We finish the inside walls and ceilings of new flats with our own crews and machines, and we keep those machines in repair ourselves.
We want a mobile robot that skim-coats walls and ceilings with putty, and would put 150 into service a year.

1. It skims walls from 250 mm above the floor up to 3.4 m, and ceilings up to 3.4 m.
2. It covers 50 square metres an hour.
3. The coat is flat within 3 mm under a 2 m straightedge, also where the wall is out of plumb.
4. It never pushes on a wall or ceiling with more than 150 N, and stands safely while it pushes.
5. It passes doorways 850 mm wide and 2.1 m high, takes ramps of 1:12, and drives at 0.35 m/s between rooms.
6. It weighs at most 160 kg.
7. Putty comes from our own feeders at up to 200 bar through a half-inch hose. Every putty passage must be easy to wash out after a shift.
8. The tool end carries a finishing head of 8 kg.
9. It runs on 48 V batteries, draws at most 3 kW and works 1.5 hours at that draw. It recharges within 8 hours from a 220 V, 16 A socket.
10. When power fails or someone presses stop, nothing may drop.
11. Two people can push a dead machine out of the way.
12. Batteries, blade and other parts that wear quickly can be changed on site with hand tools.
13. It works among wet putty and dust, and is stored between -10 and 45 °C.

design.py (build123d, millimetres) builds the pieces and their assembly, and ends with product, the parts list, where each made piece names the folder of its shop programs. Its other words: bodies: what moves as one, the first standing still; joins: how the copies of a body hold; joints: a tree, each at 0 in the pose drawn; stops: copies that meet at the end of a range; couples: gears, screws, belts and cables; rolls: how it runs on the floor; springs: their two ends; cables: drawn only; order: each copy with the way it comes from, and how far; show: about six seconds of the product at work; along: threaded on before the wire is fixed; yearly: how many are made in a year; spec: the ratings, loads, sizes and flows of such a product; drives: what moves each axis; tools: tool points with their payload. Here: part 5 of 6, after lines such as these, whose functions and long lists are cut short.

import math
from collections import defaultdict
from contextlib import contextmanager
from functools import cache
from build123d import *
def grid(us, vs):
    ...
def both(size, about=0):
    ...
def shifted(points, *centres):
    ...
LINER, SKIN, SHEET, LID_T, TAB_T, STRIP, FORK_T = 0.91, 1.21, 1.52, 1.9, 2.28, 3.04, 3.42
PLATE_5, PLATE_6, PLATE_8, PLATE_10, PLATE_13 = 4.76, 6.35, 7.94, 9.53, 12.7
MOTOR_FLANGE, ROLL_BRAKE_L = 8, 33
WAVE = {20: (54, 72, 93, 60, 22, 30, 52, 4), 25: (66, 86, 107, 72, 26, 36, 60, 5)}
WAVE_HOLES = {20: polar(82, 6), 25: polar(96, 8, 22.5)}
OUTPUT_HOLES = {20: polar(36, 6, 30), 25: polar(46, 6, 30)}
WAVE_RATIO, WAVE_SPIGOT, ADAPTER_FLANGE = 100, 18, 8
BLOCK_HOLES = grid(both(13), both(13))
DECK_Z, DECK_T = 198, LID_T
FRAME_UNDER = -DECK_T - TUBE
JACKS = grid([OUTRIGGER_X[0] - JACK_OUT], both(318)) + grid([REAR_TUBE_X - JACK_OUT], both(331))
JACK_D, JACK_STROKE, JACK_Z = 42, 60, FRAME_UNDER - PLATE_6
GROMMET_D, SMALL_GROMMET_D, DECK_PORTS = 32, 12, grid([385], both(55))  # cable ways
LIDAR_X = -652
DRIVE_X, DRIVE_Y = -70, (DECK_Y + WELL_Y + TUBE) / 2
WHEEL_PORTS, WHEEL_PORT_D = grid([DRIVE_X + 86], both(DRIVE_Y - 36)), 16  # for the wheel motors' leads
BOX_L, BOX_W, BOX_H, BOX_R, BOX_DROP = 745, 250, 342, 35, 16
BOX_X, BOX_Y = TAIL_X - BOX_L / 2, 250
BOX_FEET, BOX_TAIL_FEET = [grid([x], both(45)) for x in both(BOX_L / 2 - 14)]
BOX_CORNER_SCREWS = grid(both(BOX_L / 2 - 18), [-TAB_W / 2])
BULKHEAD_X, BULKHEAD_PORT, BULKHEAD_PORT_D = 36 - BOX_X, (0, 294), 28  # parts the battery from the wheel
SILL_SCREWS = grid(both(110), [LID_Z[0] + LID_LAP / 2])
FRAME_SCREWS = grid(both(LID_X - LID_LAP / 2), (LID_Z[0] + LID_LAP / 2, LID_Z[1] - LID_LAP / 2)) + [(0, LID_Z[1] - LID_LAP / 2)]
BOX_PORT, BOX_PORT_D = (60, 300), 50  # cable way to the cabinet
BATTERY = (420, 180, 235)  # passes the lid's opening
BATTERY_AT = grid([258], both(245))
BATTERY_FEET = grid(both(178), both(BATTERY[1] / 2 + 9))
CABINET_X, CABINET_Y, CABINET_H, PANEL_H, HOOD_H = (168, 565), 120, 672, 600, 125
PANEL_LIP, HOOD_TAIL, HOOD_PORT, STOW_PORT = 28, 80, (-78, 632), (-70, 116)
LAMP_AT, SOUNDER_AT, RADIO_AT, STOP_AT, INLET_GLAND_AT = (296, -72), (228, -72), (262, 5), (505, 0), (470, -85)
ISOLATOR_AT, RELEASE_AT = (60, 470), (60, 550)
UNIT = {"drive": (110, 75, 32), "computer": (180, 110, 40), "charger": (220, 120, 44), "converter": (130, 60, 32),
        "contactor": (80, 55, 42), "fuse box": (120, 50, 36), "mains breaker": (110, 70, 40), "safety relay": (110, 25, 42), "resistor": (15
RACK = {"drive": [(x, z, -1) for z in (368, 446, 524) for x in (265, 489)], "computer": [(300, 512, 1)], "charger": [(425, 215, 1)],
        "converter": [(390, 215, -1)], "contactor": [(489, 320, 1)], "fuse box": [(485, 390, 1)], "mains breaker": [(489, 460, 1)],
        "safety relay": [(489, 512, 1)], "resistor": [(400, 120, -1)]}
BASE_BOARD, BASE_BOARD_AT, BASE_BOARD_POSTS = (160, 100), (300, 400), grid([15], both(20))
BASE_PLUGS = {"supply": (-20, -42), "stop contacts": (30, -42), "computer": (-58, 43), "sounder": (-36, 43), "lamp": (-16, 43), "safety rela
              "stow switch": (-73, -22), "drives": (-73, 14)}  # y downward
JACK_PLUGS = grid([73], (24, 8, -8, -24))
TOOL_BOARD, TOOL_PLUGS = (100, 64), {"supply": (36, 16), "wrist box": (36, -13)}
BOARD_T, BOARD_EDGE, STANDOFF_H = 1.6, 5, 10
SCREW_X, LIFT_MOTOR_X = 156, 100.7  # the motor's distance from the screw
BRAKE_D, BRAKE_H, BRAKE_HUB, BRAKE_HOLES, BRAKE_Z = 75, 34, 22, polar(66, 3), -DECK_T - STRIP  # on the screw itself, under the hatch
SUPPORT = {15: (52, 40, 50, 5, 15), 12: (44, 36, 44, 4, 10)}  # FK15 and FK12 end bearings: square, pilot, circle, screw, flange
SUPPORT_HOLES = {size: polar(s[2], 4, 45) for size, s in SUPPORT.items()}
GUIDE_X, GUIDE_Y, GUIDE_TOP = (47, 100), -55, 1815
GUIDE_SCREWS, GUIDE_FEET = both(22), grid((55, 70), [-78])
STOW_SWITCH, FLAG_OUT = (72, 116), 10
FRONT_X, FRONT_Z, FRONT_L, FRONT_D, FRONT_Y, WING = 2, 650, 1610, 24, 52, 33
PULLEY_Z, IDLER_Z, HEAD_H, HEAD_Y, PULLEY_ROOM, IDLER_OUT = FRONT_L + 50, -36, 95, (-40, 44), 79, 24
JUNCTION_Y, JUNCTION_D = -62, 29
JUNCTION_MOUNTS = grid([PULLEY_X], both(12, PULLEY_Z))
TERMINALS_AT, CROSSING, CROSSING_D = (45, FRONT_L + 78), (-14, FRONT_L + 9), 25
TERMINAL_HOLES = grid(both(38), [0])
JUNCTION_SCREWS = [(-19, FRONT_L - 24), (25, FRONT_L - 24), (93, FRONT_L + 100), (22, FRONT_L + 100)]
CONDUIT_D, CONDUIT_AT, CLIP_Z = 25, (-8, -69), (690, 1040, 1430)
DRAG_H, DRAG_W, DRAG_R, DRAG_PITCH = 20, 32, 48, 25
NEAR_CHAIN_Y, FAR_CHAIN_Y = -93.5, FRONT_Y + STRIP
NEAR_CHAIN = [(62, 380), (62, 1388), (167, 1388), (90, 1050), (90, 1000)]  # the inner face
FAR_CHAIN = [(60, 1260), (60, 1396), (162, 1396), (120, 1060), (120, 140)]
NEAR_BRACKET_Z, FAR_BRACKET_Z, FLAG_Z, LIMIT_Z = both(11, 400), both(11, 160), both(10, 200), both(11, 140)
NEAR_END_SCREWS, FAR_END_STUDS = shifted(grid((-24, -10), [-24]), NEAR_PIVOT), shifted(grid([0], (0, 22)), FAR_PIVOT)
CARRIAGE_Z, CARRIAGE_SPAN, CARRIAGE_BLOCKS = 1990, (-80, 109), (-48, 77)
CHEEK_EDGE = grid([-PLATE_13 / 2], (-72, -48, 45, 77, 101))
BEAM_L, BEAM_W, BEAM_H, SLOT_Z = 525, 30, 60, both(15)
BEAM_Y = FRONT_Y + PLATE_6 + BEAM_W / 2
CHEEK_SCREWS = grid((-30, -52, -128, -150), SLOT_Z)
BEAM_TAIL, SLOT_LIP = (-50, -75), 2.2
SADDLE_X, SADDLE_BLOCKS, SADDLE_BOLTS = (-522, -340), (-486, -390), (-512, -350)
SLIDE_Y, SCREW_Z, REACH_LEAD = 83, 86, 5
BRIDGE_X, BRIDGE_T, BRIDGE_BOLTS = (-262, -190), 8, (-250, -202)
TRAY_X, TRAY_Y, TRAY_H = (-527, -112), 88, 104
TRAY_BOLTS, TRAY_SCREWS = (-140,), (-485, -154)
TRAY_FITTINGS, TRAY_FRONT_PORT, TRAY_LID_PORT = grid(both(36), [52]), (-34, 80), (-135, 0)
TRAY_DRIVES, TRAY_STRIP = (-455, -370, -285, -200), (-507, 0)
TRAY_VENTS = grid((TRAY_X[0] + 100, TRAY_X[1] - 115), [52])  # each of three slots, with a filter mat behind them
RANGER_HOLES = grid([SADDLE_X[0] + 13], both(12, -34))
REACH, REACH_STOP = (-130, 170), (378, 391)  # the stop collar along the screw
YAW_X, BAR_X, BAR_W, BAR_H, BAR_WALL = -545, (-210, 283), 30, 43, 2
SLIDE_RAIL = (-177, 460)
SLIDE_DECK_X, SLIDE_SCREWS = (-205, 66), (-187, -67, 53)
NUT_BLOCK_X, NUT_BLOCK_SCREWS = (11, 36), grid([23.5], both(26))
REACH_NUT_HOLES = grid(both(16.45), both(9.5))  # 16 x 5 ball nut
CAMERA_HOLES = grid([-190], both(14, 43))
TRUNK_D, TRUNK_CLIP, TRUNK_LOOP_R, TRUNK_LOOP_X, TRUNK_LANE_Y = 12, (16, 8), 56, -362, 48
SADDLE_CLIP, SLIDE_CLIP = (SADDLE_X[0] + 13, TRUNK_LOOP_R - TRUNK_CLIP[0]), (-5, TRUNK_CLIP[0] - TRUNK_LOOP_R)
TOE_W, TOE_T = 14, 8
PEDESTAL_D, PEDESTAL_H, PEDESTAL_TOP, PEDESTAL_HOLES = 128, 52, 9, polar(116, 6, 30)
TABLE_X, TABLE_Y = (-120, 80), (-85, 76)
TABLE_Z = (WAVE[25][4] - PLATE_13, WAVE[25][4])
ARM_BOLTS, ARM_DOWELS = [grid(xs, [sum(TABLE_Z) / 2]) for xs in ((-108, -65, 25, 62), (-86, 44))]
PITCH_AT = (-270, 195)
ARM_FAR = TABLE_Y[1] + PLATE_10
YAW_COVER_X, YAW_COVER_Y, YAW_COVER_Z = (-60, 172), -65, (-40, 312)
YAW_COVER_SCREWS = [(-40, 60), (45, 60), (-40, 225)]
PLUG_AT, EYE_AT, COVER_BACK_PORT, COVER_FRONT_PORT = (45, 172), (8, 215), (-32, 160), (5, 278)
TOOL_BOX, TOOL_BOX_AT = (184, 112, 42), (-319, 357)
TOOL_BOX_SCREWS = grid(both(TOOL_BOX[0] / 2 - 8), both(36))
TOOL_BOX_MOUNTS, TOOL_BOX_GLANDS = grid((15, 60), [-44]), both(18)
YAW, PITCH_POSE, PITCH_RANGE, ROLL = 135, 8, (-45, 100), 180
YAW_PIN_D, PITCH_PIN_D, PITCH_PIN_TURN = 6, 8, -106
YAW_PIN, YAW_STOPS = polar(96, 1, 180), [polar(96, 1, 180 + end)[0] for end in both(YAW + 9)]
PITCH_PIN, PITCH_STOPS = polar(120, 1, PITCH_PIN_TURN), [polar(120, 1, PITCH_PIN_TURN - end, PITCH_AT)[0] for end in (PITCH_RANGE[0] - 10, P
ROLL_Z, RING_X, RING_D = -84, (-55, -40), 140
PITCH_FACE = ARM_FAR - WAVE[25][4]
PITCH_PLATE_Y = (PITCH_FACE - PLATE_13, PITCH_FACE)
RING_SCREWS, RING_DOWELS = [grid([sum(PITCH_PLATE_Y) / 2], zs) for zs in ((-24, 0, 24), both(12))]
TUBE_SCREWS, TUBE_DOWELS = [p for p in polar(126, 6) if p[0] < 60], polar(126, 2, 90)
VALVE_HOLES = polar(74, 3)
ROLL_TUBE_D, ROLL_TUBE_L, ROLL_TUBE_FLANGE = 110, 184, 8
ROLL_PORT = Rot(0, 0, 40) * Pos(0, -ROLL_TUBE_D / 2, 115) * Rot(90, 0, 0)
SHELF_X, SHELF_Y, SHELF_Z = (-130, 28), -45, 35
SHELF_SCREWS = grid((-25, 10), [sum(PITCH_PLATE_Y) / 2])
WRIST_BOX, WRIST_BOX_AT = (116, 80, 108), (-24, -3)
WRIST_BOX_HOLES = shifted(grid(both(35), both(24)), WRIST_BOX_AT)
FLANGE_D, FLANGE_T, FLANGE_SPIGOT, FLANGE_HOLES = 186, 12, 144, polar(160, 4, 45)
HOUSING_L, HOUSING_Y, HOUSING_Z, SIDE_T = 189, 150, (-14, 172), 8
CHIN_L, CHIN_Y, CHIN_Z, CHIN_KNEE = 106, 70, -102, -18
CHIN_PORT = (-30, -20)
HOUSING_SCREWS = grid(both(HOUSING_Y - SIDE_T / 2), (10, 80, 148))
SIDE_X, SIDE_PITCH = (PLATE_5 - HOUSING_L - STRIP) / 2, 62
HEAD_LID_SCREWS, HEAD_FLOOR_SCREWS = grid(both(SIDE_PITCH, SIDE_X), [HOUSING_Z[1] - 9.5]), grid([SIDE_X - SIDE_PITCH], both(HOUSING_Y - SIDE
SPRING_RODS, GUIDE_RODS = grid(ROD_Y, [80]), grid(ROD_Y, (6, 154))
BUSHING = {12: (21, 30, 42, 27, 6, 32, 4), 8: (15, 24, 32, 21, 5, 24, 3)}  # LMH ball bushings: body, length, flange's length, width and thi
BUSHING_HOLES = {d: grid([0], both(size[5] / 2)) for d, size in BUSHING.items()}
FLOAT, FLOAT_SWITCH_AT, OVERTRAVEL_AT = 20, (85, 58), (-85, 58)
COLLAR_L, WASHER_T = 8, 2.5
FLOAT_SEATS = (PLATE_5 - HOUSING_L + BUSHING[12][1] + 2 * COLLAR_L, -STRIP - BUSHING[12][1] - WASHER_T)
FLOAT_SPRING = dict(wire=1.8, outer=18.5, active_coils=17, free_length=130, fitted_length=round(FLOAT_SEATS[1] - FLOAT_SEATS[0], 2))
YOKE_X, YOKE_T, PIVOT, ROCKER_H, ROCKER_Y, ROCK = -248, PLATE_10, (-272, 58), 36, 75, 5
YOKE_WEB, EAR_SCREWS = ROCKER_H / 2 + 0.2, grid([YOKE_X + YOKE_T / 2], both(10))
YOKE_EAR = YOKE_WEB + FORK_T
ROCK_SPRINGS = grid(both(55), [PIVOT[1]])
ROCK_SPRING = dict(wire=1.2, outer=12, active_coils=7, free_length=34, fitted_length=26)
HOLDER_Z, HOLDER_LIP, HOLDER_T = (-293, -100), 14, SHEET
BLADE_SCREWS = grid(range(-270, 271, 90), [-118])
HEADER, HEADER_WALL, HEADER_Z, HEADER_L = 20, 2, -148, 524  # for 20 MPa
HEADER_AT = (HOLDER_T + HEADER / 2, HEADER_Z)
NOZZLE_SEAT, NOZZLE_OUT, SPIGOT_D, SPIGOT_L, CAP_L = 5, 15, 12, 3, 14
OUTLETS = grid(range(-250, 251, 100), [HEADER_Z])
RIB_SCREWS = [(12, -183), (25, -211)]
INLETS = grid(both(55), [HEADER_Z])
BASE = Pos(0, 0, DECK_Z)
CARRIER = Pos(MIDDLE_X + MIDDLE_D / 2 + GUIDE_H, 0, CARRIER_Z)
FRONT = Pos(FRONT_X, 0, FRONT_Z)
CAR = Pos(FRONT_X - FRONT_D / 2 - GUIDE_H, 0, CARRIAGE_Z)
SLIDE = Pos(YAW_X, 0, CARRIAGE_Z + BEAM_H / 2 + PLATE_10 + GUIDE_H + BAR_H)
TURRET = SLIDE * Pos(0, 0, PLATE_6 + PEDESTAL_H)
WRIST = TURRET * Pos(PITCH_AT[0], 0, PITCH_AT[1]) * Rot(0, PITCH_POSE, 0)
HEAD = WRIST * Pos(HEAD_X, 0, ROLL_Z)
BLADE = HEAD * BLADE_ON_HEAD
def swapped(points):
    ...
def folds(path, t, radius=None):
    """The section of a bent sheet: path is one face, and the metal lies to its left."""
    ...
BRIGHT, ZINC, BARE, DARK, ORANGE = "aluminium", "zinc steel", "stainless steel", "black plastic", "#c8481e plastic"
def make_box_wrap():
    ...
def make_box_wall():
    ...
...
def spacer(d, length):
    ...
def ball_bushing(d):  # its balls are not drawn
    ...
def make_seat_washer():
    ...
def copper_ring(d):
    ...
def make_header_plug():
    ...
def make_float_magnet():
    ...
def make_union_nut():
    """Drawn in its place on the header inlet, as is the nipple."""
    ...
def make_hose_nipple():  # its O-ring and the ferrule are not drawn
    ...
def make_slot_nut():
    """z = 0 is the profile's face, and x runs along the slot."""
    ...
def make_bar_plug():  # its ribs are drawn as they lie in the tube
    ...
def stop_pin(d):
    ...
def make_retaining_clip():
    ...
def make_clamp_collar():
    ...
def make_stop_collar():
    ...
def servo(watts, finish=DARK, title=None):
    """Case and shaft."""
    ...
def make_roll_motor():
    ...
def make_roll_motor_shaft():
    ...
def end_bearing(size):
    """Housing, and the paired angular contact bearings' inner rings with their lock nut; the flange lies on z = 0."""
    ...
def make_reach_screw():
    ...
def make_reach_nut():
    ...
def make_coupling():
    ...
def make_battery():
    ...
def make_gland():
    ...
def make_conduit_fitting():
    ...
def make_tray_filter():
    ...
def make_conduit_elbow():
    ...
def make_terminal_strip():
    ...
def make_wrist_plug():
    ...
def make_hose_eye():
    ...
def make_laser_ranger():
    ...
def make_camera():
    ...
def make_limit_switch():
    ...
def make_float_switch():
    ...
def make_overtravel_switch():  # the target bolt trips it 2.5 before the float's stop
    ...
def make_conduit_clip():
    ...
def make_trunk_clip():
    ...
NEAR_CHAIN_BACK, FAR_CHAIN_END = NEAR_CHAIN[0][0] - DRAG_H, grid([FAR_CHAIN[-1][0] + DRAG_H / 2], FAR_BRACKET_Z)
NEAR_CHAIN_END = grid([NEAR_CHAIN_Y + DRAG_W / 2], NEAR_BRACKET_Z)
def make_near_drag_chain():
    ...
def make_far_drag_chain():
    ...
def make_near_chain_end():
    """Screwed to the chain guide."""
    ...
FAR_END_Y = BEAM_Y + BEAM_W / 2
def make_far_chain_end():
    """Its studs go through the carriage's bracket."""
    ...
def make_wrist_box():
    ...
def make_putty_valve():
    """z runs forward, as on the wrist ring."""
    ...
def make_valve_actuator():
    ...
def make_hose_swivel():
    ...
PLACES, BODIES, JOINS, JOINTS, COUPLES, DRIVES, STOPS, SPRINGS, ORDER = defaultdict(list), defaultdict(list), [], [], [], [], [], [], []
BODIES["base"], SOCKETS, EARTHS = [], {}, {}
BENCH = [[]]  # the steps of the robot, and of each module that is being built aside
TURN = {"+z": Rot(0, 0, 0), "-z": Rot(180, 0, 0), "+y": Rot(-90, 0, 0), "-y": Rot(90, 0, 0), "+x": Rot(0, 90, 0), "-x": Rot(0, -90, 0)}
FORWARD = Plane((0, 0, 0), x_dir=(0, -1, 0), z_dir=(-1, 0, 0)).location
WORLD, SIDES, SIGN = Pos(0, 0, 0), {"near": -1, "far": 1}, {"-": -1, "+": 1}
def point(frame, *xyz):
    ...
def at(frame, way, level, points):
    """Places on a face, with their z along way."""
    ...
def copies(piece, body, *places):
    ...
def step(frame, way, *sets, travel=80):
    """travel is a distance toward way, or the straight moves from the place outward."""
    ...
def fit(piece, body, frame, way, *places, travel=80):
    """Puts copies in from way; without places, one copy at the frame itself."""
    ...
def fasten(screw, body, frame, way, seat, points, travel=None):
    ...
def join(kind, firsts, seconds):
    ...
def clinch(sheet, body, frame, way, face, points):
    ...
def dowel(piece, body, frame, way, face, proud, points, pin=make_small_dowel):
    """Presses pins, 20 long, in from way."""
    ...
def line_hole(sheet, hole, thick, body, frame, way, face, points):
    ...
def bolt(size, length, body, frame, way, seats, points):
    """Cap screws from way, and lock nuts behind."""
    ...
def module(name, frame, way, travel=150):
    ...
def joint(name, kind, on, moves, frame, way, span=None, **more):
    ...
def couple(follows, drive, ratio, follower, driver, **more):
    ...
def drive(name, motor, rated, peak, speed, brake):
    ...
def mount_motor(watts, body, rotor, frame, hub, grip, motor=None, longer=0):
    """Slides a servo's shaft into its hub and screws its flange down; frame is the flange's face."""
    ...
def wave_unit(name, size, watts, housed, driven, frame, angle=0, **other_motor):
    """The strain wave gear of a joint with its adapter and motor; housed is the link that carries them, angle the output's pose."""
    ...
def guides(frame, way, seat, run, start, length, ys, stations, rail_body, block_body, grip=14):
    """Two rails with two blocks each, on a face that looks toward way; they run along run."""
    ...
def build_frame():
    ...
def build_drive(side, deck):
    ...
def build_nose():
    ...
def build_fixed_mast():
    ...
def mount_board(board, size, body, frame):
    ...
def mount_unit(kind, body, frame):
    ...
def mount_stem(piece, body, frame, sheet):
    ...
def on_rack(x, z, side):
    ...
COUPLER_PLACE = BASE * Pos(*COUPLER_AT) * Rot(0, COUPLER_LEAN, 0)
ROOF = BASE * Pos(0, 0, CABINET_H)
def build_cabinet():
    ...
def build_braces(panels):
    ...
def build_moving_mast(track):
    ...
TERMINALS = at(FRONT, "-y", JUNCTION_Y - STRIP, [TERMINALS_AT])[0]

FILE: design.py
def dress_mast():
    body, side = "front mast", -FRONT_Y
    with module("chain guide", BASE, "+z", 8):
        clinch(fit(make_chain_guide, "base", BASE, "-y"), "base", BASE, "+y", GUIDE_Y, grid(both(11, STOW_SWITCH[0]), [STOW_SWITCH[1]]) + shifted(NEAR_END_SCREWS, (FRONT_X, FRONT_Z - DECK_Z)))
        switch = at(BASE, "-y", GUIDE_Y - STRIP, [STOW_SWITCH])[0]
        fit(make_limit_switch, "base", switch, "+z", travel=15)
        fasten(button(4, 16), "base", switch, "+z", 10, grid(both(11), [0]))
    bolt(5, 14, "base", BASE, "+z", (STRIP, -DECK_T), GUIDE_FEET)
    fasten(button(5, 12), "base", CARRIER, "-y", GUIDE_Y - STRIP, grid([PLATE_13 / 2], GUIDE_SCREWS))
    switch = at(FRONT, "-y", side, [(0, sum(LIMIT_Z) / 2)])[0] * Rot(0, 0, 90)
    fit(make_limit_switch, body, switch, "+z", travel=15)
    fasten(button(4, 16), body, switch, "+z", 10, grid(both(11), [0]))
    fit(spacer(4, FLAG_OUT), body, FRONT, "-y", *at(FRONT, "-y", side, grid([0], FLAG_Z)), travel=15)
    fit(make_stow_flag, body, FRONT * Pos(0, side - FLAG_OUT, 0), "-y", travel=15)
    fasten(button(4, 16), body, FRONT, "-y", side - FLAG_OUT - SHEET, grid([0], FLAG_Z))
    with module("near drag chain", FRONT, "-y"):
        step(FRONT, "-y", copies(make_near_drag_chain, body, FRONT), copies(make_near_chain_end, "base", FRONT))
        fit(make_near_chain_bracket, body, FRONT, "-x")
        fasten(button(4, 6), body, FRONT, "-x", NEAR_CHAIN_BACK - STRIP, NEAR_CHAIN_END)
    fasten(button(4, 8), body, FRONT, "-y", side - STRIP, grid([0], NEAR_BRACKET_Z))
    fasten(button(4, 6), "base", FRONT, "-y", GUIDE_Y - STRIP - SKIN, NEAR_END_SCREWS, 40)
    with module("far drag chain", FRONT, "+y"):
        clinch(fit(make_far_chain_bracket, body, FRONT, "+y"), body, FRONT, "-y", FRONT_Y, FAR_CHAIN_END)
        step(FRONT, "+y", copies(make_far_drag_chain, body, FRONT), copies(make_far_chain_end, "carriage", FRONT))
        fasten(button(4, 8), body, FRONT, "+y", FAR_CHAIN_Y + 3, FAR_CHAIN_END, 40)
    fasten(button(4, 8), body, FRONT, "+y", FAR_CHAIN_Y, grid([0], FAR_BRACKET_Z))
    fit(make_conduit_clip, body, FRONT, "-y", *[FRONT * Pos(0, 0, z) for z in CLIP_Z])
    fasten(button(4, 8), body, FRONT, "-y", side - 3, grid([0], CLIP_Z))
    fit(spacer(4, HEAD_Y[0] - JUNCTION_Y), body, FRONT, "-y", *at(FRONT, "-y", HEAD_Y[0], JUNCTION_MOUNTS), travel=30)
    with module("junction plate", FRONT, "-y"):
        plate = fit(make_junction_plate, body, FRONT, "-y")
        clinch(plate, body, FRONT, "+y", JUNCTION_Y, JUNCTION_SCREWS + shifted(TERMINAL_HOLES, TERMINALS_AT))
        line_hole(plate, CROSSING_D, STRIP, body, FRONT, "+y", JUNCTION_Y, [CROSSING])
    fasten(cap(4, 35), body, FRONT, "-y", JUNCTION_Y - STRIP, JUNCTION_MOUNTS)
    fit(make_terminal_strip, body, TERMINALS, "+z", travel=25)
    fasten(button(4, 8), body, TERMINALS, "+z", 3, TERMINAL_HOLES)
    fit(make_junction_cover, body, FRONT, "-y")
    fasten(button(4, 35), body, FRONT, "-y", JUNCTION_Y - STRIP - JUNCTION_D, JUNCTION_SCREWS)


def build_side_box(side):
    way = SIDES[side]
    outside, inside = ("-y", "+y")[::-way]
    battery, box = BASE * Pos(*BATTERY_AT[way > 0], LINER), BASE * Pos(BOX_X, way * BOX_Y, 0)
    in_frame, wall_y = box * Pos(0, way * (BOX_W - SKIN) / 2, 0), BOX_W / 2 - SKIN
    with module(f"{side} box", BASE, "+z", [[0, 0, 200], [0, way * 400, 0]]):
        wrap = fit(make_box_wrap, "base", box, "+z")
        clinch(wrap, "base", box, "+z", SKIN, BOX_FEET)
        wall = fit(make_box_wall, "base", box * Pos(0, -way * (wall_y + LINER / 2), 0), inside)
        floor = fit(make_box_floor, "base", box, outside, travel=BOX_W)
        frame = fit(make_box_frame, "base", in_frame, outside)
        join("weld", wall + floor + frame, wrap)
        join("weld", wall + frame, floor)
        clinch(frame, "base", box, inside, way * wall_y, FRAME_SCREWS)
        line_hole(wall, BOX_PORT_D, LINER, "base", box, inside, -way * (wall_y + LINER), [BOX_PORT])
        line_hole(floor, BULKHEAD_PORT_D, LINER, "base", box, "-x", BULKHEAD_X, [BULKHEAD_PORT])
    fasten(button(4, 8), "base", box, "-z", -DECK_T, BOX_FEET)
    fasten(button(4, 8), "base", box, "+z", SKIN, BOX_TAIL_FEET, [[0, 0, 60], [-100, 0, 0], [0, way * BOX_W, 0]])
    fasten(button(4, 8), "base", box, outside, way * BOX_W / 2, BOX_CORNER_SCREWS)
    fit(make_battery, "base", battery, outside, battery * Rot(0, 0, 180 * (way < 0)), travel=BOX_W)
    fasten(button(5, 10), "base", battery, "-z", -DECK_T - LINER, BATTERY_FEET)
    with module(f"{side} lid", box, outside):
        clinch(fit(make_box_sill, "base", in_frame, outside), "base", box, inside, way * wall_y, SILL_SCREWS)
        fit(make_box_lid, "base", box * Pos(0, way * (BOX_W + SKIN) / 2, 0), outside)
        fasten(button(4, 6), "base", box, outside, way * (BOX_W / 2 + SKIN), SILL_SCREWS)
    fasten(button(4, 6), "base", box, outside, way * (BOX_W / 2 + SKIN), FRAME_SCREWS)


def build_lower_slide():
    body, top = "carriage", BEAM_H / 2
    for side, way in SIDES.items():
        outside, inside = ("-y", "+y")[::-way]
        with module(f"{side} beam", CAR, outside):
            fit(make_slide_beam, body, CAR * Pos(0, way * BEAM_Y, 0), outside)
            nuts = at(CAR, inside, way * (BEAM_Y - BEAM_W / 2), CHEEK_SCREWS) + at(CAR, "+y", BEAM_Y + BEAM_W / 2, grid(BEAM_TAIL, SLOT_Z[:1])) * (way > 0)
            nuts += at(CAR, "+z", top, grid(BRIDGE_BOLTS, [way * BEAM_Y])) + at(CAR, "-z", -top, grid(TRAY_BOLTS, [way * BEAM_Y]))
            fit(make_slot_nut, body, CAR, "+x", *nuts, travel=270)
            fit(make_cheek, body, CAR * Pos(0, way * (FRONT_Y + PLATE_6 / 2), 0), inside)
            fasten(cap(6, 14), body, CAR, inside, way * FRONT_Y, CHEEK_SCREWS)
        fasten(cap(5, 16), body, CAR, outside, way * (FRONT_Y + PLATE_6), CHEEK_EDGE)
    fit(make_carriage_chain_bracket, body, CAR * Pos(0, BEAM_Y + BEAM_W / 2, 0), "+y")
    fasten(cap(6, 10), body, CAR, "+y", BEAM_Y + BEAM_W / 2 + STRIP, grid(BEAM_TAIL, SLOT_Z[:1]))
    fasten(lock_nut(4), body, FRONT, "+y", FAR_END_Y + STRIP, FAR_END_STUDS)
    bearing, motor_face = CAR * Pos(BRIDGE_X[0], 0, SCREW_Z) * TURN["-x"], CAR * Pos(BRIDGE_X[1], 0, SCREW_Z) * TURN["+x"]
    with module("reach drive", CAR, "+z"):
        fit(make_reach_bridge, body, CAR * Pos(0, 0, top), "+z")
        coupling = fit(make_coupling, "reach screw", motor_face, "+z")
        motor = mount_motor(200, body, "reach screw", motor_face, coupling, 16, servo(200, ORANGE, "Reach motor"))
    fasten(cap(6, 16), body, CAR, "+z", top + BRIDGE_T, grid(BRIDGE_BOLTS, both(BEAM_Y)))
    joint("reach screw", "hinge", body, "reach screw", bearing, "+z")
    # It follows the float sensor, which takes the mast's lean out of the stroke. Toward a wall its current is limited to 120 N, and the
    # overtravel switch stops all drives at 105 N. At full height that is 520 and 460 Nm, against 990 Nm that hold the robot upright.
    drive("reach", motor, 700, 1800, 100, False)
    return bearing, coupling


def build_upper_slide(bearing, coupling):
    body, saddle = "slide", CAR * Pos(0, 0, BEAM_H / 2)
    with module("upper slide", CAR, "-x"):
        fit(make_slide_deck, body, SLIDE, "+z")
        bars = fit(make_slide_bar, body, SLIDE, "-z", *[SLIDE * Pos(0, y, 0) for y in both(SLIDE_Y)])
        for way, end in zip(("-x", "+x"), BAR_X):
            join("press", fasten(make_bar_plug, body, SLIDE, way, end, grid(both(SLIDE_Y), [-BAR_H / 2])), bars)
        fasten(button(5, 12), body, SLIDE, "+z", PLATE_6, grid(SLIDE_SCREWS, both(SLIDE_Y)))
        fit(make_nut_block, body, SLIDE, "-z")
        fasten(cap(5, 16), body, SLIDE, "+z", PLATE_6, NUT_BLOCK_SCREWS)
        fit(make_camera, body, SLIDE, "-z")
        fasten(button(4, 12), body, SLIDE, "+z", PLATE_6, CAMERA_HOLES)
        with module("yaw unit", SLIDE, "+z"):
            build_yaw_unit()
        fasten(cap(5, 16), body, SLIDE, "-z", 0, PEDESTAL_HOLES)
        fit(make_trunk_clip, body, SLIDE, "-z", *at(SLIDE, "-z", -BAR_H, [SLIDE_CLIP]))
        fasten(button(4, 8), body, SLIDE, "-z", -BAR_H - 2, [SLIDE_CLIP])
        nut_face = Pos(YAW_X + NUT_BLOCK_X[1], 0, CARRIAGE_Z + SCREW_Z) * TURN["-x"]
        screw, nut = copies(make_reach_screw, "reach screw", bearing), copies(make_reach_nut, body, nut_face)
        step(CAR, "+x", screw, nut, travel=190)
        fasten(cap(5, 20), body, nut_face, "-z", -10, swapped(REACH_NUT_HOLES))
        inner = copies(end_bearing(12)[1], "reach screw", bearing)
        step(bearing, "-z", copies(end_bearing(12)[0], "carriage", bearing), inner, travel=60)  # with an anvil at the screw's free end
        join("clamp", fit(make_stop_collar, "reach screw", bearing, "+z", travel=20), screw)
        stations = [CAR.position.X - YAW_X + x for x in SADDLE_BLOCKS]
        guides(SLIDE, "-z", -BAR_H, "x", *SLIDE_RAIL, both(SLIDE_Y), stations, body, "carriage", 12)
        with module("saddle", saddle, "-z"):
            fit(make_saddle, "carriage", saddle, "-z")
            fit(make_laser_ranger, "carriage", saddle, "-z")
            fasten(cap(4, 16), "carriage", saddle, "+z", PLATE_10, RANGER_HOLES)
            fit(make_trunk_clip, "carriage", saddle * Pos(*SADDLE_CLIP, PLATE_10), "+z")
            fasten(button(4, 10), "carriage", saddle, "+z", PLATE_10 + 2, [SADDLE_CLIP])
        fasten(cap(4, 10), "carriage", saddle, "-z", 4.5, shifted(BLOCK_HOLES, *grid(SADDLE_BLOCKS, both(SLIDE_Y))))
    fasten(cap(4, 20), "carriage", bearing, "+z", SUPPORT[12][4], SUPPORT_HOLES[12])
    join("press", inner, screw)  # and drawn up by the unit's lock nut
    join("clamp", coupling, screw)
    joint("reach", "slide", "carriage", body, saddle * Pos(SADDLE_BLOCKS[0], -SLIDE_Y, 25), "+x", REACH)
    couple("reach screw", "reach", 360 / REACH_LEAD, screw, nut, unit=True)


TRAY_ROOF = CAR * Pos(0, 0, -BEAM_H / 2)
TRAY_PORTS = at(TRAY_ROOF * Pos(0, 0, -TRAY_H), "+x", TRAY_X[1], TRAY_FITTINGS)
TRAY_TERMINALS = TRAY_ROOF * Pos(*TRAY_STRIP, -LID_T) * TURN["-z"] * Rot(0, 0, 90)


def build_tray():
    body = "carriage"
    with module("tray lid", CAR, "-z"):
        lid = fit(make_tray_lid, body, TRAY_ROOF, "-z", TRAY_ROOF * TURN["-z"])
        line_hole(lid, SMALL_GROMMET_D, LID_T, body, TRAY_ROOF, "+z", 0, [TRAY_LID_PORT])
        clinch(lid, body, TRAY_ROOF, "+z", 0, tray_nuts())
        fit(make_terminal_strip, body, TRAY_TERMINALS, "+z", travel=25)
        fasten(button(4, 8), body, TRAY_TERMINALS, "+z", 3, TERMINAL_HOLES)
        for x in TRAY_DRIVES:
            mount_unit("drive", body, TRAY_ROOF * Pos(x, 0, -LID_T) * TURN["-z"] * Rot(0, 0, 90))
    fasten(cap(6, 70), body, TRAY_ROOF, "-z", -LID_T, grid(SADDLE_BOLTS, both(BEAM_Y)))
    fasten(cap(6, 10), body, TRAY_ROOF, "-z", -LID_T, grid(TRAY_BOLTS, both(BEAM_Y)))
    with module("tray", CAR, "-z"):
        tray = fit(make_tray, body, TRAY_ROOF * Pos(0, 0, -TRAY_H), "-z")
        for way, face in zip(("+y", "-y"), both(TRAY_Y - SKIN)):
            clinch(tray, body, TRAY_ROOF, way, face, grid(TRAY_SCREWS, [-14]))
            join("glue", fasten(make_tray_filter, body, TRAY_ROOF, way, face, shifted(TRAY_VENTS, (0, -TRAY_H))), tray)
        line_hole(tray, SMALL_GROMMET_D, SKIN, body, TRAY_ROOF * Pos(0, 0, -TRAY_H), "-x", TRAY_X[0], [TRAY_FRONT_PORT])
        for place in TRAY_PORTS:
            mount_stem(make_conduit_fitting, body, place, SKIN)
    for way, seat in zip(("-y", "+y"), both(TRAY_Y + LID_T)):
        fasten(button(4, 6), body, TRAY_ROOF, way, seat, grid(TRAY_SCREWS, [-14]))


def build_yaw_unit():
    table = fit(make_yaw_table, "turret", TURRET, "+z")
    dowel(table, "turret", TURRET, "+y", TABLE_Y[1], 9, ARM_DOWELS)
    dowel(table, "turret", TURRET, "-z", TABLE_Z[0], 8, YAW_PIN, stop_pin(YAW_PIN_D))
    motor, generator, output = wave_unit("yaw", 25, 200, "turret", "slide", TURRET)
    fasten(cap(5, 30), "turret", TURRET, "+z", WAVE[25][5] + ADAPTER_FLANGE, WAVE_HOLES[25])
    with module("pedestal", TURRET, "-z"):
        dowel(fit(make_pedestal, "slide", SLIDE * Pos(0, 0, PLATE_6), "-z"), "slide", TURRET, "+z", 0, 11, YAW_STOPS, stop_pin(YAW_PIN_D))
    fasten(cap(6, 20), "slide", TURRET, "-z", -PEDESTAL_TOP, OUTPUT_HOLES[25], 70)
    joint("yaw", "hinge", "slide", "turret", TURRET, "+z", both(YAW))  # with the slide drawn in by over 110, the controller ends it at -110, short of the mast top
    couple("yaw rotor", "yaw", WAVE_RATIO, generator, output, unit=True)
    drive("yaw", motor, 48, 140, 45, False)


PITCH_GEAR = TURRET * Pos(PITCH_AT[0], PITCH_FACE, PITCH_AT[1]) * TURN["+y"]
TOOL_BOX_PLACE = TURRET * Pos(TOOL_BOX_AT[0], ARM_FAR, TOOL_BOX_AT[1]) * TURN["+y"]
TOOL_BOX_PORTS = at(TOOL_BOX_PLACE, "+x", TOOL_BOX[0] / 2 - 17, grid(TOOL_BOX_GLANDS, [STRIP + TOOL_BOX[2] / 2]))
COVER_FACE = TURRET * Pos(0, YAW_COVER_Y, 0)
RING = WRIST * Pos(RING_X[1], 0, ROLL_Z) * FORWARD
ROLL_ELBOW = RING * Pos(0, 0, RING_X[1] - RING_X[0]) * ROLL_PORT
ROLL_GEAR = HEAD * Pos(FLANGE_T, 0, 0) * FORWARD * TURN["-z"] * Rot(0, 0, 60)

SHELF = WRIST * Pos(0, 0, SHELF_Z + LID_T)


def build_arm():
    body = "turret"
    with module("wrist arm", TURRET, "+y"):
        dowel(fit(make_wrist_arm, body, TURRET, "+y"), body, TURRET, "-y", TABLE_Y[1], 11, PITCH_STOPS, stop_pin(PITCH_PIN_D))
    fasten(cap(6, 20), body, TURRET, "+y", ARM_FAR, ARM_BOLTS)
    with module("yaw cover", TURRET, "+z", 300):
        cover = fit(make_yaw_cover, body, TURRET, "-y", COVER_FACE * TURN["+y"])
        mount_stem(make_wrist_plug, body, at(COVER_FACE, "-y", 0, [PLUG_AT])[0], SKIN)
        fit(make_hose_eye, body, at(COVER_FACE, "-y", 0, [EYE_AT])[0], "+z", travel=20)
        fasten(lock_nut(8), body, COVER_FACE, "+y", SKIN, [EYE_AT])
        back = fit(make_yaw_cover_back, body, TURRET, "+y")
        join("weld", back, cover)
        clinch(back, body, TURRET, "-y", TABLE_Y[1] - SKIN, YAW_COVER_SCREWS)
        line_hole(cover, GROMMET_D, SKIN, body, TURRET, "-x", YAW_COVER_X[0], [COVER_FRONT_PORT])
    fasten(button(4, 14), body, TURRET, "+y", ARM_FAR, YAW_COVER_SCREWS)
    line_hole(back, GROMMET_D, SKIN, body, TURRET, "+y", TABLE_Y[1], [COVER_BACK_PORT])
    motor, generator, output = wave_unit("pitch", 25, 400, body, "wrist", PITCH_GEAR, PITCH_POSE)
    fasten(cap(5, 25), body, PITCH_GEAR, "+z", WAVE[25][5] + ADAPTER_FLANGE, WAVE_HOLES[25])
    with module("tool box", TOOL_BOX_PLACE, "+z"):
        base = fit(make_tool_box_base, body, TOOL_BOX_PLACE, "+z")
        clinch(base, body, TOOL_BOX_PLACE, "-z", 0, TOOL_BOX_SCREWS)
        clinch(base, body, TOOL_BOX_PLACE, "+z", STRIP, [(x, -z) for x, z in TOOL_BOX_MOUNTS])
        mount_board(make_tool_board, TOOL_BOARD, body, TOOL_BOX_PLACE * Pos(0, 0, STRIP))
        with module("tool box cover", TOOL_BOX_PLACE, "+z"):
            fit(make_tool_box_cover, body, TOOL_BOX_PLACE, "+z", TOOL_BOX_PLACE * Pos(0, 0, STRIP + TOOL_BOX[2]) * TURN["-z"])
            for place in TOOL_BOX_PORTS:
                mount_stem(make_gland, body, place, SKIN)
        fasten(button(4, 6), body, TOOL_BOX_PLACE, "+z", STRIP + SKIN, TOOL_BOX_SCREWS)
    fasten(button(4, 16), body, TURRET, "-y", TABLE_Y[1], shifted(TOOL_BOX_MOUNTS, TOOL_BOX_AT))
    joint("pitch", "hinge", body, "wrist", PITCH_GEAR, "+z", [end - PITCH_POSE for end in PITCH_RANGE])
    couple("pitch rotor", "pitch", -WAVE_RATIO, generator, output, unit=True)
    drive("pitch", motor, 87, 204, 45, True)


def build_wrist():
    body, thick, across = "wrist", RING_X[1] - RING_X[0], lambda points: [(-y, z) for y, z in points]
    with module("pitch plate", WRIST, "-y", 80):
        plate = fit(make_pitch_plate, body, WRIST, "-y")
        dowel(plate, body, WRIST, "+y", PITCH_FACE, 10, PITCH_PIN, stop_pin(PITCH_PIN_D))
        dowel(plate, body, WRIST, "-x", RING_X[1], 9, shifted(RING_DOWELS, (0, ROLL_Z)))
    fasten(cap(6, 22), body, WRIST, "-y", PITCH_PLATE_Y[0], OUTPUT_HOLES[25])
    with module("valve", RING, "+z", 300):
        dowel(fit(make_wrist_ring, body, RING, "+z"), body, RING, "+z", thick, ROLL_TUBE_FLANGE, TUBE_DOWELS)
        step(RING, "-z", *[copies(piece, body, RING) for piece in (make_putty_valve, make_valve_actuator, make_hose_swivel)])
        fasten(cap(5, 25), body, RING, "-z", -12, across(VALVE_HOLES), 220)
    fasten(cap(6, 20), body, RING, "+z", thick - 6.5, across(RING_SCREWS))
    fit(make_roll_tube, body, RING * Pos(0, 0, thick), "+z")
    fasten(cap(5, 20), body, RING, "+z", thick + ROLL_TUBE_FLANGE, across(TUBE_SCREWS))
    # The motor's flying lead is drawn out through the open port as the drive goes in, and the elbow is threaded over it afterwards
    with module("roll drive", RING, "+z", 180):
        motor, generator, output = wave_unit("tool roll", 20, 100, body, "head", ROLL_GEAR, motor=(make_roll_motor, make_roll_motor_shaft), longer=ROLL_BRAKE_L)
    fasten(cap(4, 25), body, ROLL_GEAR, "-z", WAVE[20][4], WAVE_HOLES[20])
    fit(make_conduit_elbow, body, ROLL_ELBOW, "+z", travel=12)
    with module("wrist shelf", WRIST, "+z"):
        fit(make_wrist_shelf, body, SHELF, "+z", SHELF * TURN["-z"])
        fit(make_wrist_box, body, SHELF * Pos(*WRIST_BOX_AT, 0), "+z")
        fasten(button(4, 8), body, SHELF, "-z", -LID_T, WRIST_BOX_HOLES)
    fasten(button(4, 8), body, SHELF, "+z", 0, SHELF_SCREWS)
    flange = HEAD * Pos(FLANGE_T, 0, 0) * FORWARD
    fit(make_tool_flange, "head", flange, "+z")
    fasten(cap(6, 16), "head", flange, "+z", 5, OUTPUT_HOLES[20])
    joint("tool roll", "hinge", body, "head", ROLL_GEAR, "+z", both(ROLL))
    couple("tool roll rotor", "tool roll", -WAVE_RATIO, generator, output, unit=True)
    drive("tool roll", motor, 21, 62, 60, True)


def build_blade():
    body, rib_y = "blade", ROCKER_Y + 0.05 + STRIP / 2
    header = fit(make_putty_header, body, BLADE, "+x")
    ends = [at(BLADE, way, y, [HEADER_AT])[0] for way, y in zip(("-y", "+y"), both(HEADER_L / 2))]
    ports = at(BLADE, "+x", HOLDER_T + HEADER, INLETS)
    caps = [fit(make_header_cap, body, end, "+z")[0] for end in ends]
    inlets = fit(make_header_inlet, body, BLADE, "+x", *ports)
    seats = fit(make_nozzle_seat, body, BLADE, "-x", *at(BLADE, "-x", 0, OUTLETS))
    holder = fit(make_blade_holder, body, BLADE, "-x")
    ribs = fit(make_holder_rib, body, BLADE, "+x", *[BLADE * Pos(0, y, 0) for y in both(rib_y)])
    join("weld", caps + inlets + seats + holder + ribs, header)
    join("weld", ribs, holder)
    for end in ends:
        fit(copper_ring(14), body, end * Pos(0, 0, CAP_L), "+z")
        fit(make_header_plug, body, end * Pos(0, 0, CAP_L + 1.5), "+z")
    fasten(copper_ring(8), body, BLADE, "-x", -NOZZLE_SEAT, OUTLETS)
    fasten(make_nozzle, body, BLADE, "-x", 0, OUTLETS)
    for port in ports:
        step(port, "+z", copies(make_hose_nipple, body, port), copies(make_union_nut, body, port), travel=25)
    fit(make_blade, body, BLADE, "+x")
    fit(make_clamp_bar, body, BLADE, "+x")
    fasten(button(5, 8), body, BLADE, "-x", 0, BLADE_SCREWS)
    rocker = fit(make_rocker, body, BLADE, "+x", HEAD)
    for way, seat in zip(("-y", "+y"), both(rib_y + STRIP / 2)):
        fasten(cap(5, 12), body, BLADE, way, seat, RIB_SCREWS)
    seat = YOKE_X - ROCK_SPRING["fitted_length"]
    for spring, (y, z) in zip(fit(make_rock_spring, body, HEAD, "+x", *at(HEAD, "+x", seat, ROCK_SPRINGS), travel=30), ROCK_SPRINGS):
        SPRINGS.append({"copy": spring, "from": [body, point(HEAD, seat, y, z)], "to": ["float", point(HEAD, YOKE_X, y, z)]})
    return rocker


def mount_bushings(d, way, face, rods, grip):
    """Their screws are tightened with the rods in, which lines them up."""
    names = fasten(ball_bushing(d), "head", HEAD, way, face, rods, 35)
    fasten(cap(BUSHING[d][6], grip), "head", HEAD, way, face + SIGN[way[0]] * BUSHING[d][4], shifted(BUSHING_HOLES[d], *rods), 40)
    return names


def build_head():
    body, front_in, rod_end = "head", PLATE_5 - HOUSING_L, YOKE_X + YOKE_T
    with module("head back", HEAD, "-x"):
        back = fit(make_head_back, body, HEAD, "-x")
        chin = fit(make_head_chin, body, HEAD, "-x")
        join("weld", back + fit(make_head_floor, body, HEAD, "-x"), chin)
        clinch(back, body, HEAD, "+x", 0, shifted(BUSHING_HOLES[12], *SPRING_RODS))
        mount_bushings(12, "-x", -STRIP, SPRING_RODS, 12)
        line_hole(chin, SMALL_GROMMET_D, SKIN, body, HEAD, "-z", CHIN_Z, [CHIN_PORT])
    fasten(cap(6, 14), body, HEAD, "-x", -STRIP, FLANGE_HOLES)
    fit(make_head_side, body, HEAD, "+z", *[HEAD * Pos(SIDE_X, way * HOUSING_Y, 0) * Rot(0, 0, 180 * (way > 0)) for way in SIDES.values()])
    fasten(cap(4, 12), body, HEAD, "+x", 0, HOUSING_SCREWS)
    fasten(button(4, 8), body, HEAD, "-z", HOUSING_Z[0] - SKIN, HEAD_FLOOR_SCREWS)
    seat = FLOAT_SEATS[0]
    with module("float", HEAD, "-x", 200):
        front = fit(make_head_front, body, HEAD, "-x")
        bushes = mount_bushings(12, "+x", front_in, SPRING_RODS, 12)
        mount_bushings(8, "+x", front_in, GUIDE_RODS, 10)
        for sensor, place in ((make_float_switch, FLOAT_SWITCH_AT), (make_overtravel_switch, OVERTRAVEL_AT)):
            fasten(sensor, body, HEAD, "-x", -HOUSING_L, [place], 25)
        rods = fit(make_spring_rod, "float", HEAD, "-x", *at(HEAD, "+x", rod_end, SPRING_RODS), travel=200)
        inner, setting = [fasten(make_clamp_collar, "float", HEAD, "+x", seat - k * COLLAR_L, SPRING_RODS, 200) for k in (2, 1)]
        outer = fit(make_clamp_collar, "float", HEAD, "-x", *at(HEAD, "-x", -HOUSING_L - FLOAT, SPRING_RODS), travel=50)
        join("clamp", inner + setting + outer, rods * 3)
        for spring, (y, z) in zip(fit(make_float_spring, "float", HEAD, "+x", *at(HEAD, "+x", seat, SPRING_RODS), travel=190), SPRING_RODS):
            SPRINGS.append({"copy": spring, "from": ["float", point(HEAD, seat, y, z)], "to": [body, point(HEAD, seat + FLOAT_SPRING["fitted_length"], y, z)]})
        fasten(make_seat_washer, body, HEAD, "+x", FLOAT_SEATS[1], SPRING_RODS, 50)
    fasten(cap(4, 12), body, HEAD, "-x", -HOUSING_L, HOUSING_SCREWS)
    fit(make_guide_rod, "float", HEAD, "-x", *at(HEAD, "+x", rod_end, GUIDE_RODS))
    with module("yoke", HEAD, "-x", 80):
        yoke = fit(make_yoke, "float", HEAD, "-x")
        join("glue", fasten(make_float_magnet, "float", HEAD, "+x", rod_end, [FLOAT_SWITCH_AT]), yoke)
        fasten(make_target_bolt, "float", HEAD, "+x", rod_end, [OVERTRAVEL_AT])
        for way, sign in (("-z", -1), ("+z", 1)):
            fit(make_yoke_ear, "float", HEAD * Pos(0, 0, PIVOT[1] + sign * (YOKE_EAR - FORK_T / 2)), way)
            fasten(cap(5, 14), "float", HEAD, way, PIVOT[1] + sign * YOKE_EAR, EAR_SCREWS)
    fasten(button(6, 20), "float", HEAD, "-x", YOKE_X, SPRING_RODS)
    fasten(button(4, 16), "float", HEAD, "-x", YOKE_X, GUIDE_RODS)
    with module("head lid", HEAD, "+z", 40):
        lid = fit(make_head_lid, body, HEAD, "+z", HEAD * Pos(0, 0, HOUSING_Z[1]) * TURN["-z"])
        for way, face in zip(("+y", "-y"), both(HOUSING_Y - SIDE_T - 0.1 - SKIN)):
            clinch(lid, body, HEAD, way, face, HEAD_LID_SCREWS)
    for way, face in zip(("-y", "+y"), both(HOUSING_Y)):
        fasten(button(4, 12), body, HEAD, way, face, HEAD_LID_SCREWS)
    with module("blade", HEAD, "-x"):
        rocker = build_blade()
    pivot = HEAD * Pos(PIVOT[0], 0, PIVOT[1])
    pin = fit(make_pivot_pin, "float", pivot * Pos(0, 0, YOKE_EAR), "+z", travel=50)
    join("snap", fit(make_retaining_clip, "float", pivot * Pos(0, 0, -YOKE_EAR - 0.25 - 0.7), "-x", travel=14), pin)
    joint("float", "slide", body, "float", HEAD * Pos(-HOUSING_L, *SPRING_RODS[0]), "+x", (0, FLOAT))
    joint("rock", "hinge", "float", "blade", pivot, "+z", both(ROCK))
    STOPS.extend({"joint": "float", "at": end, "between": [collar[0], seat[0]]} for end, collar, seat in ((0, inner, bushes), (FLOAT, outer, front)))
    STOPS.extend({"joint": "rock", "at": end, "between": rocker + yoke} for end in both(ROCK))


def build_robot():
    deck = build_frame()
    for side in SIDES:
        build_drive(side, deck)
    build_nose()
    mast = build_fixed_mast()
    build_braces(build_cabinet())
    build_moving_mast(mast)
    dress_mast()
    for side in SIDES:
        build_side_box(side)
    build_upper_slide(*build_lower_slide())
    build_tray()
    build_arm()
    build_wrist()
    build_head()
    ORDER.extend(BENCH.pop())


def placed(piece):
    return [place * piece() for place in PLACES[piece]]


build_robot()


# ---------------------------------------------------------------- cables and hoses

CABLES = []
BLACK_CABLE, POWER_CABLE, EARTH_CABLE, INNER_LANE = "#141414 rubber", "#e06a10 rubber", "#8cbf26 rubber", 83


def on(body, frame, *points):
    """Corners of a route; a fourth figure is the radius there."""
    return [(body, (frame * Pos(*p[:3])).position, *p[3:]) for p in points]


def deck(*points):
    return on("base", BASE, *points)


def out_of(body, socket, straight):
    return on(body, socket, (0, 0, 0), (0, 0, straight))


def into(body, socket, straight):
    return out_of(body, socket, straight)[::-1]


def lay(d, finish, stations):
    CABLES.append({"d": d, "finish": finish, "through": [[body, [round(v, 2) for v in where], [round(v, 4) for v in way]] for body, where, way in stations]})


def lead(d, *legs, finish=BLACK_CABLE):
    """Straight runs with rounded corners, as in a harness."""
    corners = [corner for leg in legs for corner in leg]
    runs = [b[1] - a[1] for a, b in zip(corners, corners[1:])]
    halves = [0] + [math.tan(math.radians(a.get_angle(b)) / 2) for a, b in zip(runs, runs[1:])] + [0]
    wanted = [half * (*corner, 4 * d)[2] for half, corner in zip(halves, corners)]
    room = [min(1, (run.length - 1) / max(a + b, 1)) for run, a, b in zip(runs, wanted, wanted[1:])]
    stations = [(corners[0][0], corners[0][1], runs[0].normalized())]
    for k, (body, where, *_) in enumerate(corners[1:-1], 1):
        back, ahead, cut = runs[k - 1].normalized(), runs[k].normalized(), wanted[k] * min(room[k - 1:k + 1])
        stations += [(body, where - back * cut, back), (body, where + ahead * cut, ahead)][cut < 0.5:]
    lay(d, finish, stations + [(corners[-1][0], corners[-1][1], runs[-1].normalized())])


def hose(d, *legs, finish=BLACK_CABLE):
    """A free curve through its points; the second and the last but one only aim its ends."""
    first, start, *middle, end, last = [corner for leg in legs for corner in leg]
    spots = [first, *middle, last]
    runs = [(b[1] - a[1]).normalized() for a, b in zip(spots, spots[1:])]
    ways = [start[1] - first[1], *[a + b for a, b in zip(runs, runs[1:])], last[1] - end[1]]
    lay(d, finish, [(body, where, way.normalized()) for (body, where), way in zip(spots, ways)])


def terminal(kind, along, number=0, lane=100):
    """A lead's end on a unit of the rack, and its first corner in the free room by the cabinet's side."""
    _, height, depth = UNIT[kind]
    return on("base", on_rack(*RACK[kind][number]), (along, height / 2 - 5, depth - 8), (along, height / 2 - 5, lane))


def plug(place, lane=100):
    """A lead's end on the base board."""
    x, z = BASE_PLUGS.get(place, place)
    return on("base", on_rack(*BASE_BOARD_AT, 1), (x, -z, STANDOFF_H + BOARD_T + 8), (x, -z, lane))


def under_hood(place, drop=45):
    return on("base", ROOF, (*place, -16), (*place, -16 - drop))


def wire_supply():
    isolator = BASE * Pos(CABINET_X[1] + SKIN - 16, *ISOLATOR_AT) * TURN["-x"]
    port_x = BOX_X + BOX_PORT[0]
    for (x, y), way in zip(BATTERY_AT, SIDES.values()):
        socket = (x - 10, y)
        across = deck((port_x - 10, -65, 307), (port_x - 10, -65, 240), (port_x - 10, 108, 240)) if way < 0 else deck((port_x - 10, 92, 307), (330, 92, 270))
        lead(10, deck((*socket, LINER + BATTERY[2] + 22), (*socket, 307)), across, deck((440, 100 - way * 8, 270), (450, 100 - way * 8, 465)), into("base", isolator * Pos(5 * way, 0, 0), 70), finish=POWER_CABLE)
    lead(10, out_of("base", isolator * Pos(0, 5, 0), 36), deck((520, 108, 440)), terminal("fuse box", 20)[::-1], finish=POWER_CABLE)
    lead(10, terminal("fuse box", -18), terminal("contactor", -18)[::-1], finish=POWER_CABLE)
    lead(7, terminal("contactor", 12), terminal("fuse box", 30)[::-1], finish=POWER_CABLE)  # to the tray's fuse
    lead(8, terminal("contactor", 4, lane=INNER_LANE), deck((528, INNER_LANE, 620), (528, -INNER_LANE, 620)), terminal("drive", 30, 5, INNER_LANE)[::-1], finish=POWER_CABLE)
    for a, b in ((5, 3), (3, 1), (5, 4), (4, 2), (2, 0)):  # from drive to drive: the 48 V bus, and 24 V with CAN and safe torque off
        lead(7, terminal("drive", 18, a), terminal("drive", 30, b)[::-1], finish=POWER_CABLE)
        lead(6, terminal("drive", -6, a, 108), terminal("drive", -14, b, 108)[::-1])
    lead(7, terminal("charger", 75), terminal("fuse box", 8)[::-1], finish=POWER_CABLE)
    lead(6, terminal("fuse box", -4), deck((520, 100, 60), (520, -100, 60), (520, -100, 200)), terminal("converter", 10)[::-1], finish=POWER_CABLE)
    lead(6, terminal("converter", -35), deck((290, -100, 262), (290, 100, 262)), plug("supply")[::-1])
    lead(6, terminal("resistor", -40), deck((330, -108, 200)), terminal("drive", 8, 0)[::-1])
    coupler = lambda *points: on("base", COUPLER_PLACE, *points)
    hose(12, coupler((0, 0, -100), (0, 0, -104)), deck((352, -144, 622), (374, -150, 572), (402, -152, 516), (452, -170, 458), (560, -190, 400), (640, -170, 200), (670, -60, -120),
                                                      (760, 130, 6 - DECK_Z), (860, 0, 6 - DECK_Z), (850, -200, 6 - DECK_Z), (840, -260, 6 - DECK_Z)))
    lead(9, coupler((0, 0, 108), (0, 0, 140)), on("base", ROOF, (510, -110, 200), (*INLET_GLAND_AT, 90), (*INLET_GLAND_AT, -62), (INLET_GLAND_AT[0], INNER_LANE, -62)), terminal("mains breaker", 34, lane=INNER_LANE)[::-1])
    lead(9, terminal("mains breaker", 22), deck((545, 104, 330)), terminal("charger", 88)[::-1])
    ways = {"deck": [(450, 102, 70)], "hood": [(470, INNER_LANE, 580)], "back": [(540, 102, 380)], "far": [(490, 102, 380)], "near": [(385, -102, 280), (385, 102, 280)], "rack": [(535, 102, 200)]}
    for k, (name, corners) in enumerate(ways.items()):
        lead(4, out_of("base", EARTHS[name], 25), deck(*corners), terminal("mains breaker", 10 - 9 * k, lane=INNER_LANE if name == "hood" else 100)[::-1], finish=EARTH_CABLE)


def wire_controls():
    lead(5, plug("computer"), terminal("computer", -30)[::-1])
    lead(6, plug("safety relay"), deck((400, 108, 500)), terminal("safety relay", -30)[::-1])
    lead(7, plug("stop contacts"), deck((420, 108, 420)), terminal("safety relay", -18)[::-1])
    lead(5, terminal("safety relay", -4), deck((410, 100, 540), (410, -100, 540)), terminal("drive", 4, 1)[::-1])  # safe torque off
    lead(6, plug("drives"), deck((270, 100, 425), (270, 40, 310), (270, -40, 310), (340, -108, 345)), terminal("drive", -6, 1, 108)[::-1])
    lead(5, terminal("computer", 20), deck((345, 100, 600), (345, -100, 600)), terminal("drive", -6, 0)[::-1])  # CAN
    lead(5, under_hood(STOP_AT, 22), deck((STOP_AT[0], INNER_LANE, 634)), terminal("safety relay", 30, lane=INNER_LANE)[::-1])
    lead(5, deck((CABINET_X[1] + SKIN - 16, *RELEASE_AT), (CABINET_X[1] - 75, *RELEASE_AT)), terminal("safety relay", -36)[::-1])
    lead(5, terminal("safety relay", 10), terminal("contactor", 20)[::-1])
    for place, name in ((LAMP_AT, "lamp"), (SOUNDER_AT, "sounder")):
        lead(5, under_hood(place), deck((place[0], INNER_LANE, 611)), plug(name, INNER_LANE)[::-1])
    lead(5, under_hood(RADIO_AT, 28), deck((RADIO_AT[0], INNER_LANE, 628)), terminal("computer", -60, lane=INNER_LANE)[::-1])
    lead(5, deck((STOW_SWITCH[0] + 17, GUIDE_Y - 8, STOW_SWITCH[1]), (112, GUIDE_Y - 8, STOW_SWITCH[1]), (140, *STOW_PORT), (206, *STOW_PORT), (206, -70, 220), (206, 100, 220)), plug("stow switch")[::-1])
    low = FRAME_UNDER - 14
    lead(6, deck((LIDAR_X, 0, FRAME_UNDER), (LIDAR_X, 0, low - 10), (-600, 125, low - 10), (DECK_PORTS[1][0], 125, low - 10), (*DECK_PORTS[1], low - 10), (*DECK_PORTS[1], 90), (330, 108, 200), (335, 108, 410)), terminal("computer", 50)[::-1])
    x, y = DECK_PORTS[0]
    lead(5, deck((SCREW_X, -BRAKE_D / 2, -25), (SCREW_X, -85, -25), (240, -85, low), (x, y, low), (x, y, 50), (340, -100, 110)), terminal("drive", -22, 0)[::-1])  # the screw's brake
    for k, (x, y) in enumerate(JACKS):
        way, hole = math.copysign(1, y), (DECK_PORTS[0][0] + math.copysign(7, x), DECK_PORTS[y > 0][1])
        start = deck((x - JACK_D / 2, y, low - 12), (hole[0], y, low - 12)) if x > 0 else deck((x, y - way * JACK_D / 2, low - 20), (x, way * 125, low - 20))
        across = deck((*hole, 75), (307, -50, 75), (307, 100, 75)) if way < 0 else deck((*hole, 110), (hole[0], 92, 130))
        lead(6, start, deck((*hole, low - 20)), across, deck((350 - 7 * k, 100, 280)), plug(JACK_PLUGS[k])[::-1])


def wire_drives():
    port_x = BOX_X + BOX_PORT[0]
    for (side, way), port in zip(SIDES.items(), WHEEL_PORTS):
        y = way * DRIVE_Y
        for rotor, number, z in ((f"{side} steering rotor", 2 + 2 * (way > 0), BULKHEAD_PORT[1] - 5), (f"{side} wheel rotor", 1 + 2 * (way > 0), BULKHEAD_PORT[1] + 5)):
            body, socket = SOCKETS[rotor]
            start = out_of(body, socket, 27)
            if "wheel" in rotor:  # a free loop of 220 under the deck, where steering and springs ask for 185; then up through its own grommet
                start += on(body, BASE, (DRIVE_X + 125, y + way * 62, -51)) + deck((DRIVE_X + 68, y + way * 62, -62), (*port, -55), (*port, 120))
            inside = deck((-10, way * BOX_Y, z), (80, way * BOX_Y, z), (port_x + 10, way * 200, z), (port_x + 10, way * 95, z))
            across = deck((port_x + 35, 60, z - 55), (port_x + 35, -100, z - 55)) if way > 0 else []
            lead(8, start, inside, across, terminal("drive", -30, number)[::-1])
    lead(9, out_of(*SOCKETS["lift rotor"], 50), terminal("drive", -32, 0)[::-1])


def in_chain(path, y, depth):
    """A line along a drag chain, at a depth from its inner face."""
    line = folds([path[0], (*path[1], DRAG_R), (*path[2], DRAG_R - 8), (*path[3], 120), path[4]], depth, DRAG_R)[:4:-1]
    return on("front mast", FRONT, *[(x, y, z, radius) for x, z, radius in line])

def wire_mast():
    mast = lambda *points: on("front mast", FRONT, *points)
    (x, y), strip = CONDUIT_AT, lambda along: on("front mast", TERMINALS, (along, -10, 11))
    mouth, inside = NEAR_CHAIN[0][1], JUNCTION_Y - STRIP - 13.3
    # Each lead's diameter, its place across and into a drag chain, and its place in a round bundle
    loom = {"motor": (8, 8.5, 13, 4.5, -3.5), "supply": (8, 23.5, 13, -4.5, -3.5), "control": (7, 16, 7, -3.5, 4.5), "camera": (5, 24, 5.8, 4, 4.5)}
    sources = {"motor": terminal("drive", -30, 5, INNER_LANE) + deck((430, -95, 628), (330, -95, 628)),
               "supply": terminal("fuse box", 40, lane=INNER_LANE) + deck((540, INNER_LANE, 606), (540, -INNER_LANE, 606), (430, -105, 620), (330, -105, 628)),
               "control": plug("mast", INNER_LANE) + deck((320, INNER_LANE, 636), (320, -81, 636)),
               "camera": terminal("computer", 0, lane=INNER_LANE) + deck((280, INNER_LANE, 636), (280, -74, 636))}
    for name, (d, across, depth, u, v) in loom.items():
        lane, rise, port = NEAR_CHAIN_Y + across, NEAR_CHAIN[-1][0] + depth + FRONT_X, (HOOD_PORT[0] + u, HOOD_PORT[1] + v)
        turn = mast((NEAR_CHAIN[0][0] - depth, lane, mouth - 45), (x + u, y + v, mouth - 45), (x + u, y + v, mouth))
        lead(d, sources[name], deck((220, *port), (150, *port), (rise, lane, port[1]), (rise, lane, 800)), in_chain(NEAR_CHAIN, lane, depth)[::-1], turn)
    lead(CONDUIT_D, mast((x, y, mouth), (x, y, FRONT_L - 140), (6, inside, FRONT_L - 70), (6, inside, FRONT_L - 15)))
    lead(9, mast((6, inside, FRONT_L - 15), (6, inside, FRONT_L + 15)), strip(8))
    lead(4, mast((0, -FRONT_Y - 5, sum(LIMIT_Z) / 2 + 17), (-18, -FRONT_Y - 5, 175), (-18, -FRONT_Y - 5, 300), (x - 9, y, mouth - 30), (x - 9, y, mouth)))
    fitting = lambda side: into("carriage", TRAY_PORTS[1] * Pos(0, side, 0), 62) + on("carriage", TRAY_PORTS[1], (0, side, -55))
    ends = {"supply": fitting(3.7) + tray_terminal(3, 30)[::-1], "control": fitting(-4) + tray_strip(24)[::-1],
            "camera": on("carriage", CAR, (-70, 46, -70), (-70, 46, -10)) + reach_loop(11) + on("slide", SLIDE, (-110, -40, -42), (-110, 43, -42), (-150, 43, -14), (-178, 43, -14))}
    for k, (name, (d, across, depth, u, v)) in enumerate(loom.items()):
        through = strip(-4 - 8 * k) + mast((CROSSING[0] + u, inside - 7, CROSSING[1] + v, 3 * d), (CROSSING[0] + u, 76, CROSSING[1] + v))
        if name == "motor":
            lead(d, through, mast((30, 94, FRONT_L - 35)), into(*SOCKETS["carriage rotor"], 45))
            continue
        lane, foot, beside, under = FAR_CHAIN_Y + across, FAR_CHAIN[-1][1] - 46 - 9 * k, -8 - 8 * k, FAR_CHAIN[0][1] - 60
        down = mast((beside, 76, FRONT_L - 60), (beside, 57, FRONT_L - 160), (beside, 57, foot), (FAR_CHAIN[-1][0] + depth, lane, foot))
        end = on("carriage", FRONT, (FAR_CHAIN[0][0] - depth, lane, under), (-45, lane, under))
        lead(d, through, down, in_chain(FAR_CHAIN, lane, depth)[::-1], end, ends[name])


def reach_loop(inside):
    """Forward between the beams, up round the saddle's front edge, and through both clips; inside is how far a lead lies inside the trunk."""
    radius, lane, turn = TRUNK_LOOP_R - inside, TRUNK_LANE_Y - inside, TRUNK_LOOP_X - inside
    fixed_z, moving_z, front = BEAM_H / 2 + PLATE_10 + TRUNK_CLIP[1], SLIDE.position.Z - CARRIAGE_Z - BAR_H - TRUNK_CLIP[1], SADDLE_X[0] - 40
    return (on("carriage", CAR, (-200, lane, -23), (front, lane, -23), (front, radius, fixed_z), (turn, radius, fixed_z, radius))
            + on("slide", CAR, (turn, -radius, moving_z, radius), (YAW_X - CAR.position.X + SLIDE_CLIP[0] - TOE_W, -radius, moving_z)))


def tray_strip(along):
    return on("carriage", TRAY_TERMINALS, (along, 0, 19), (along, 0, 85))
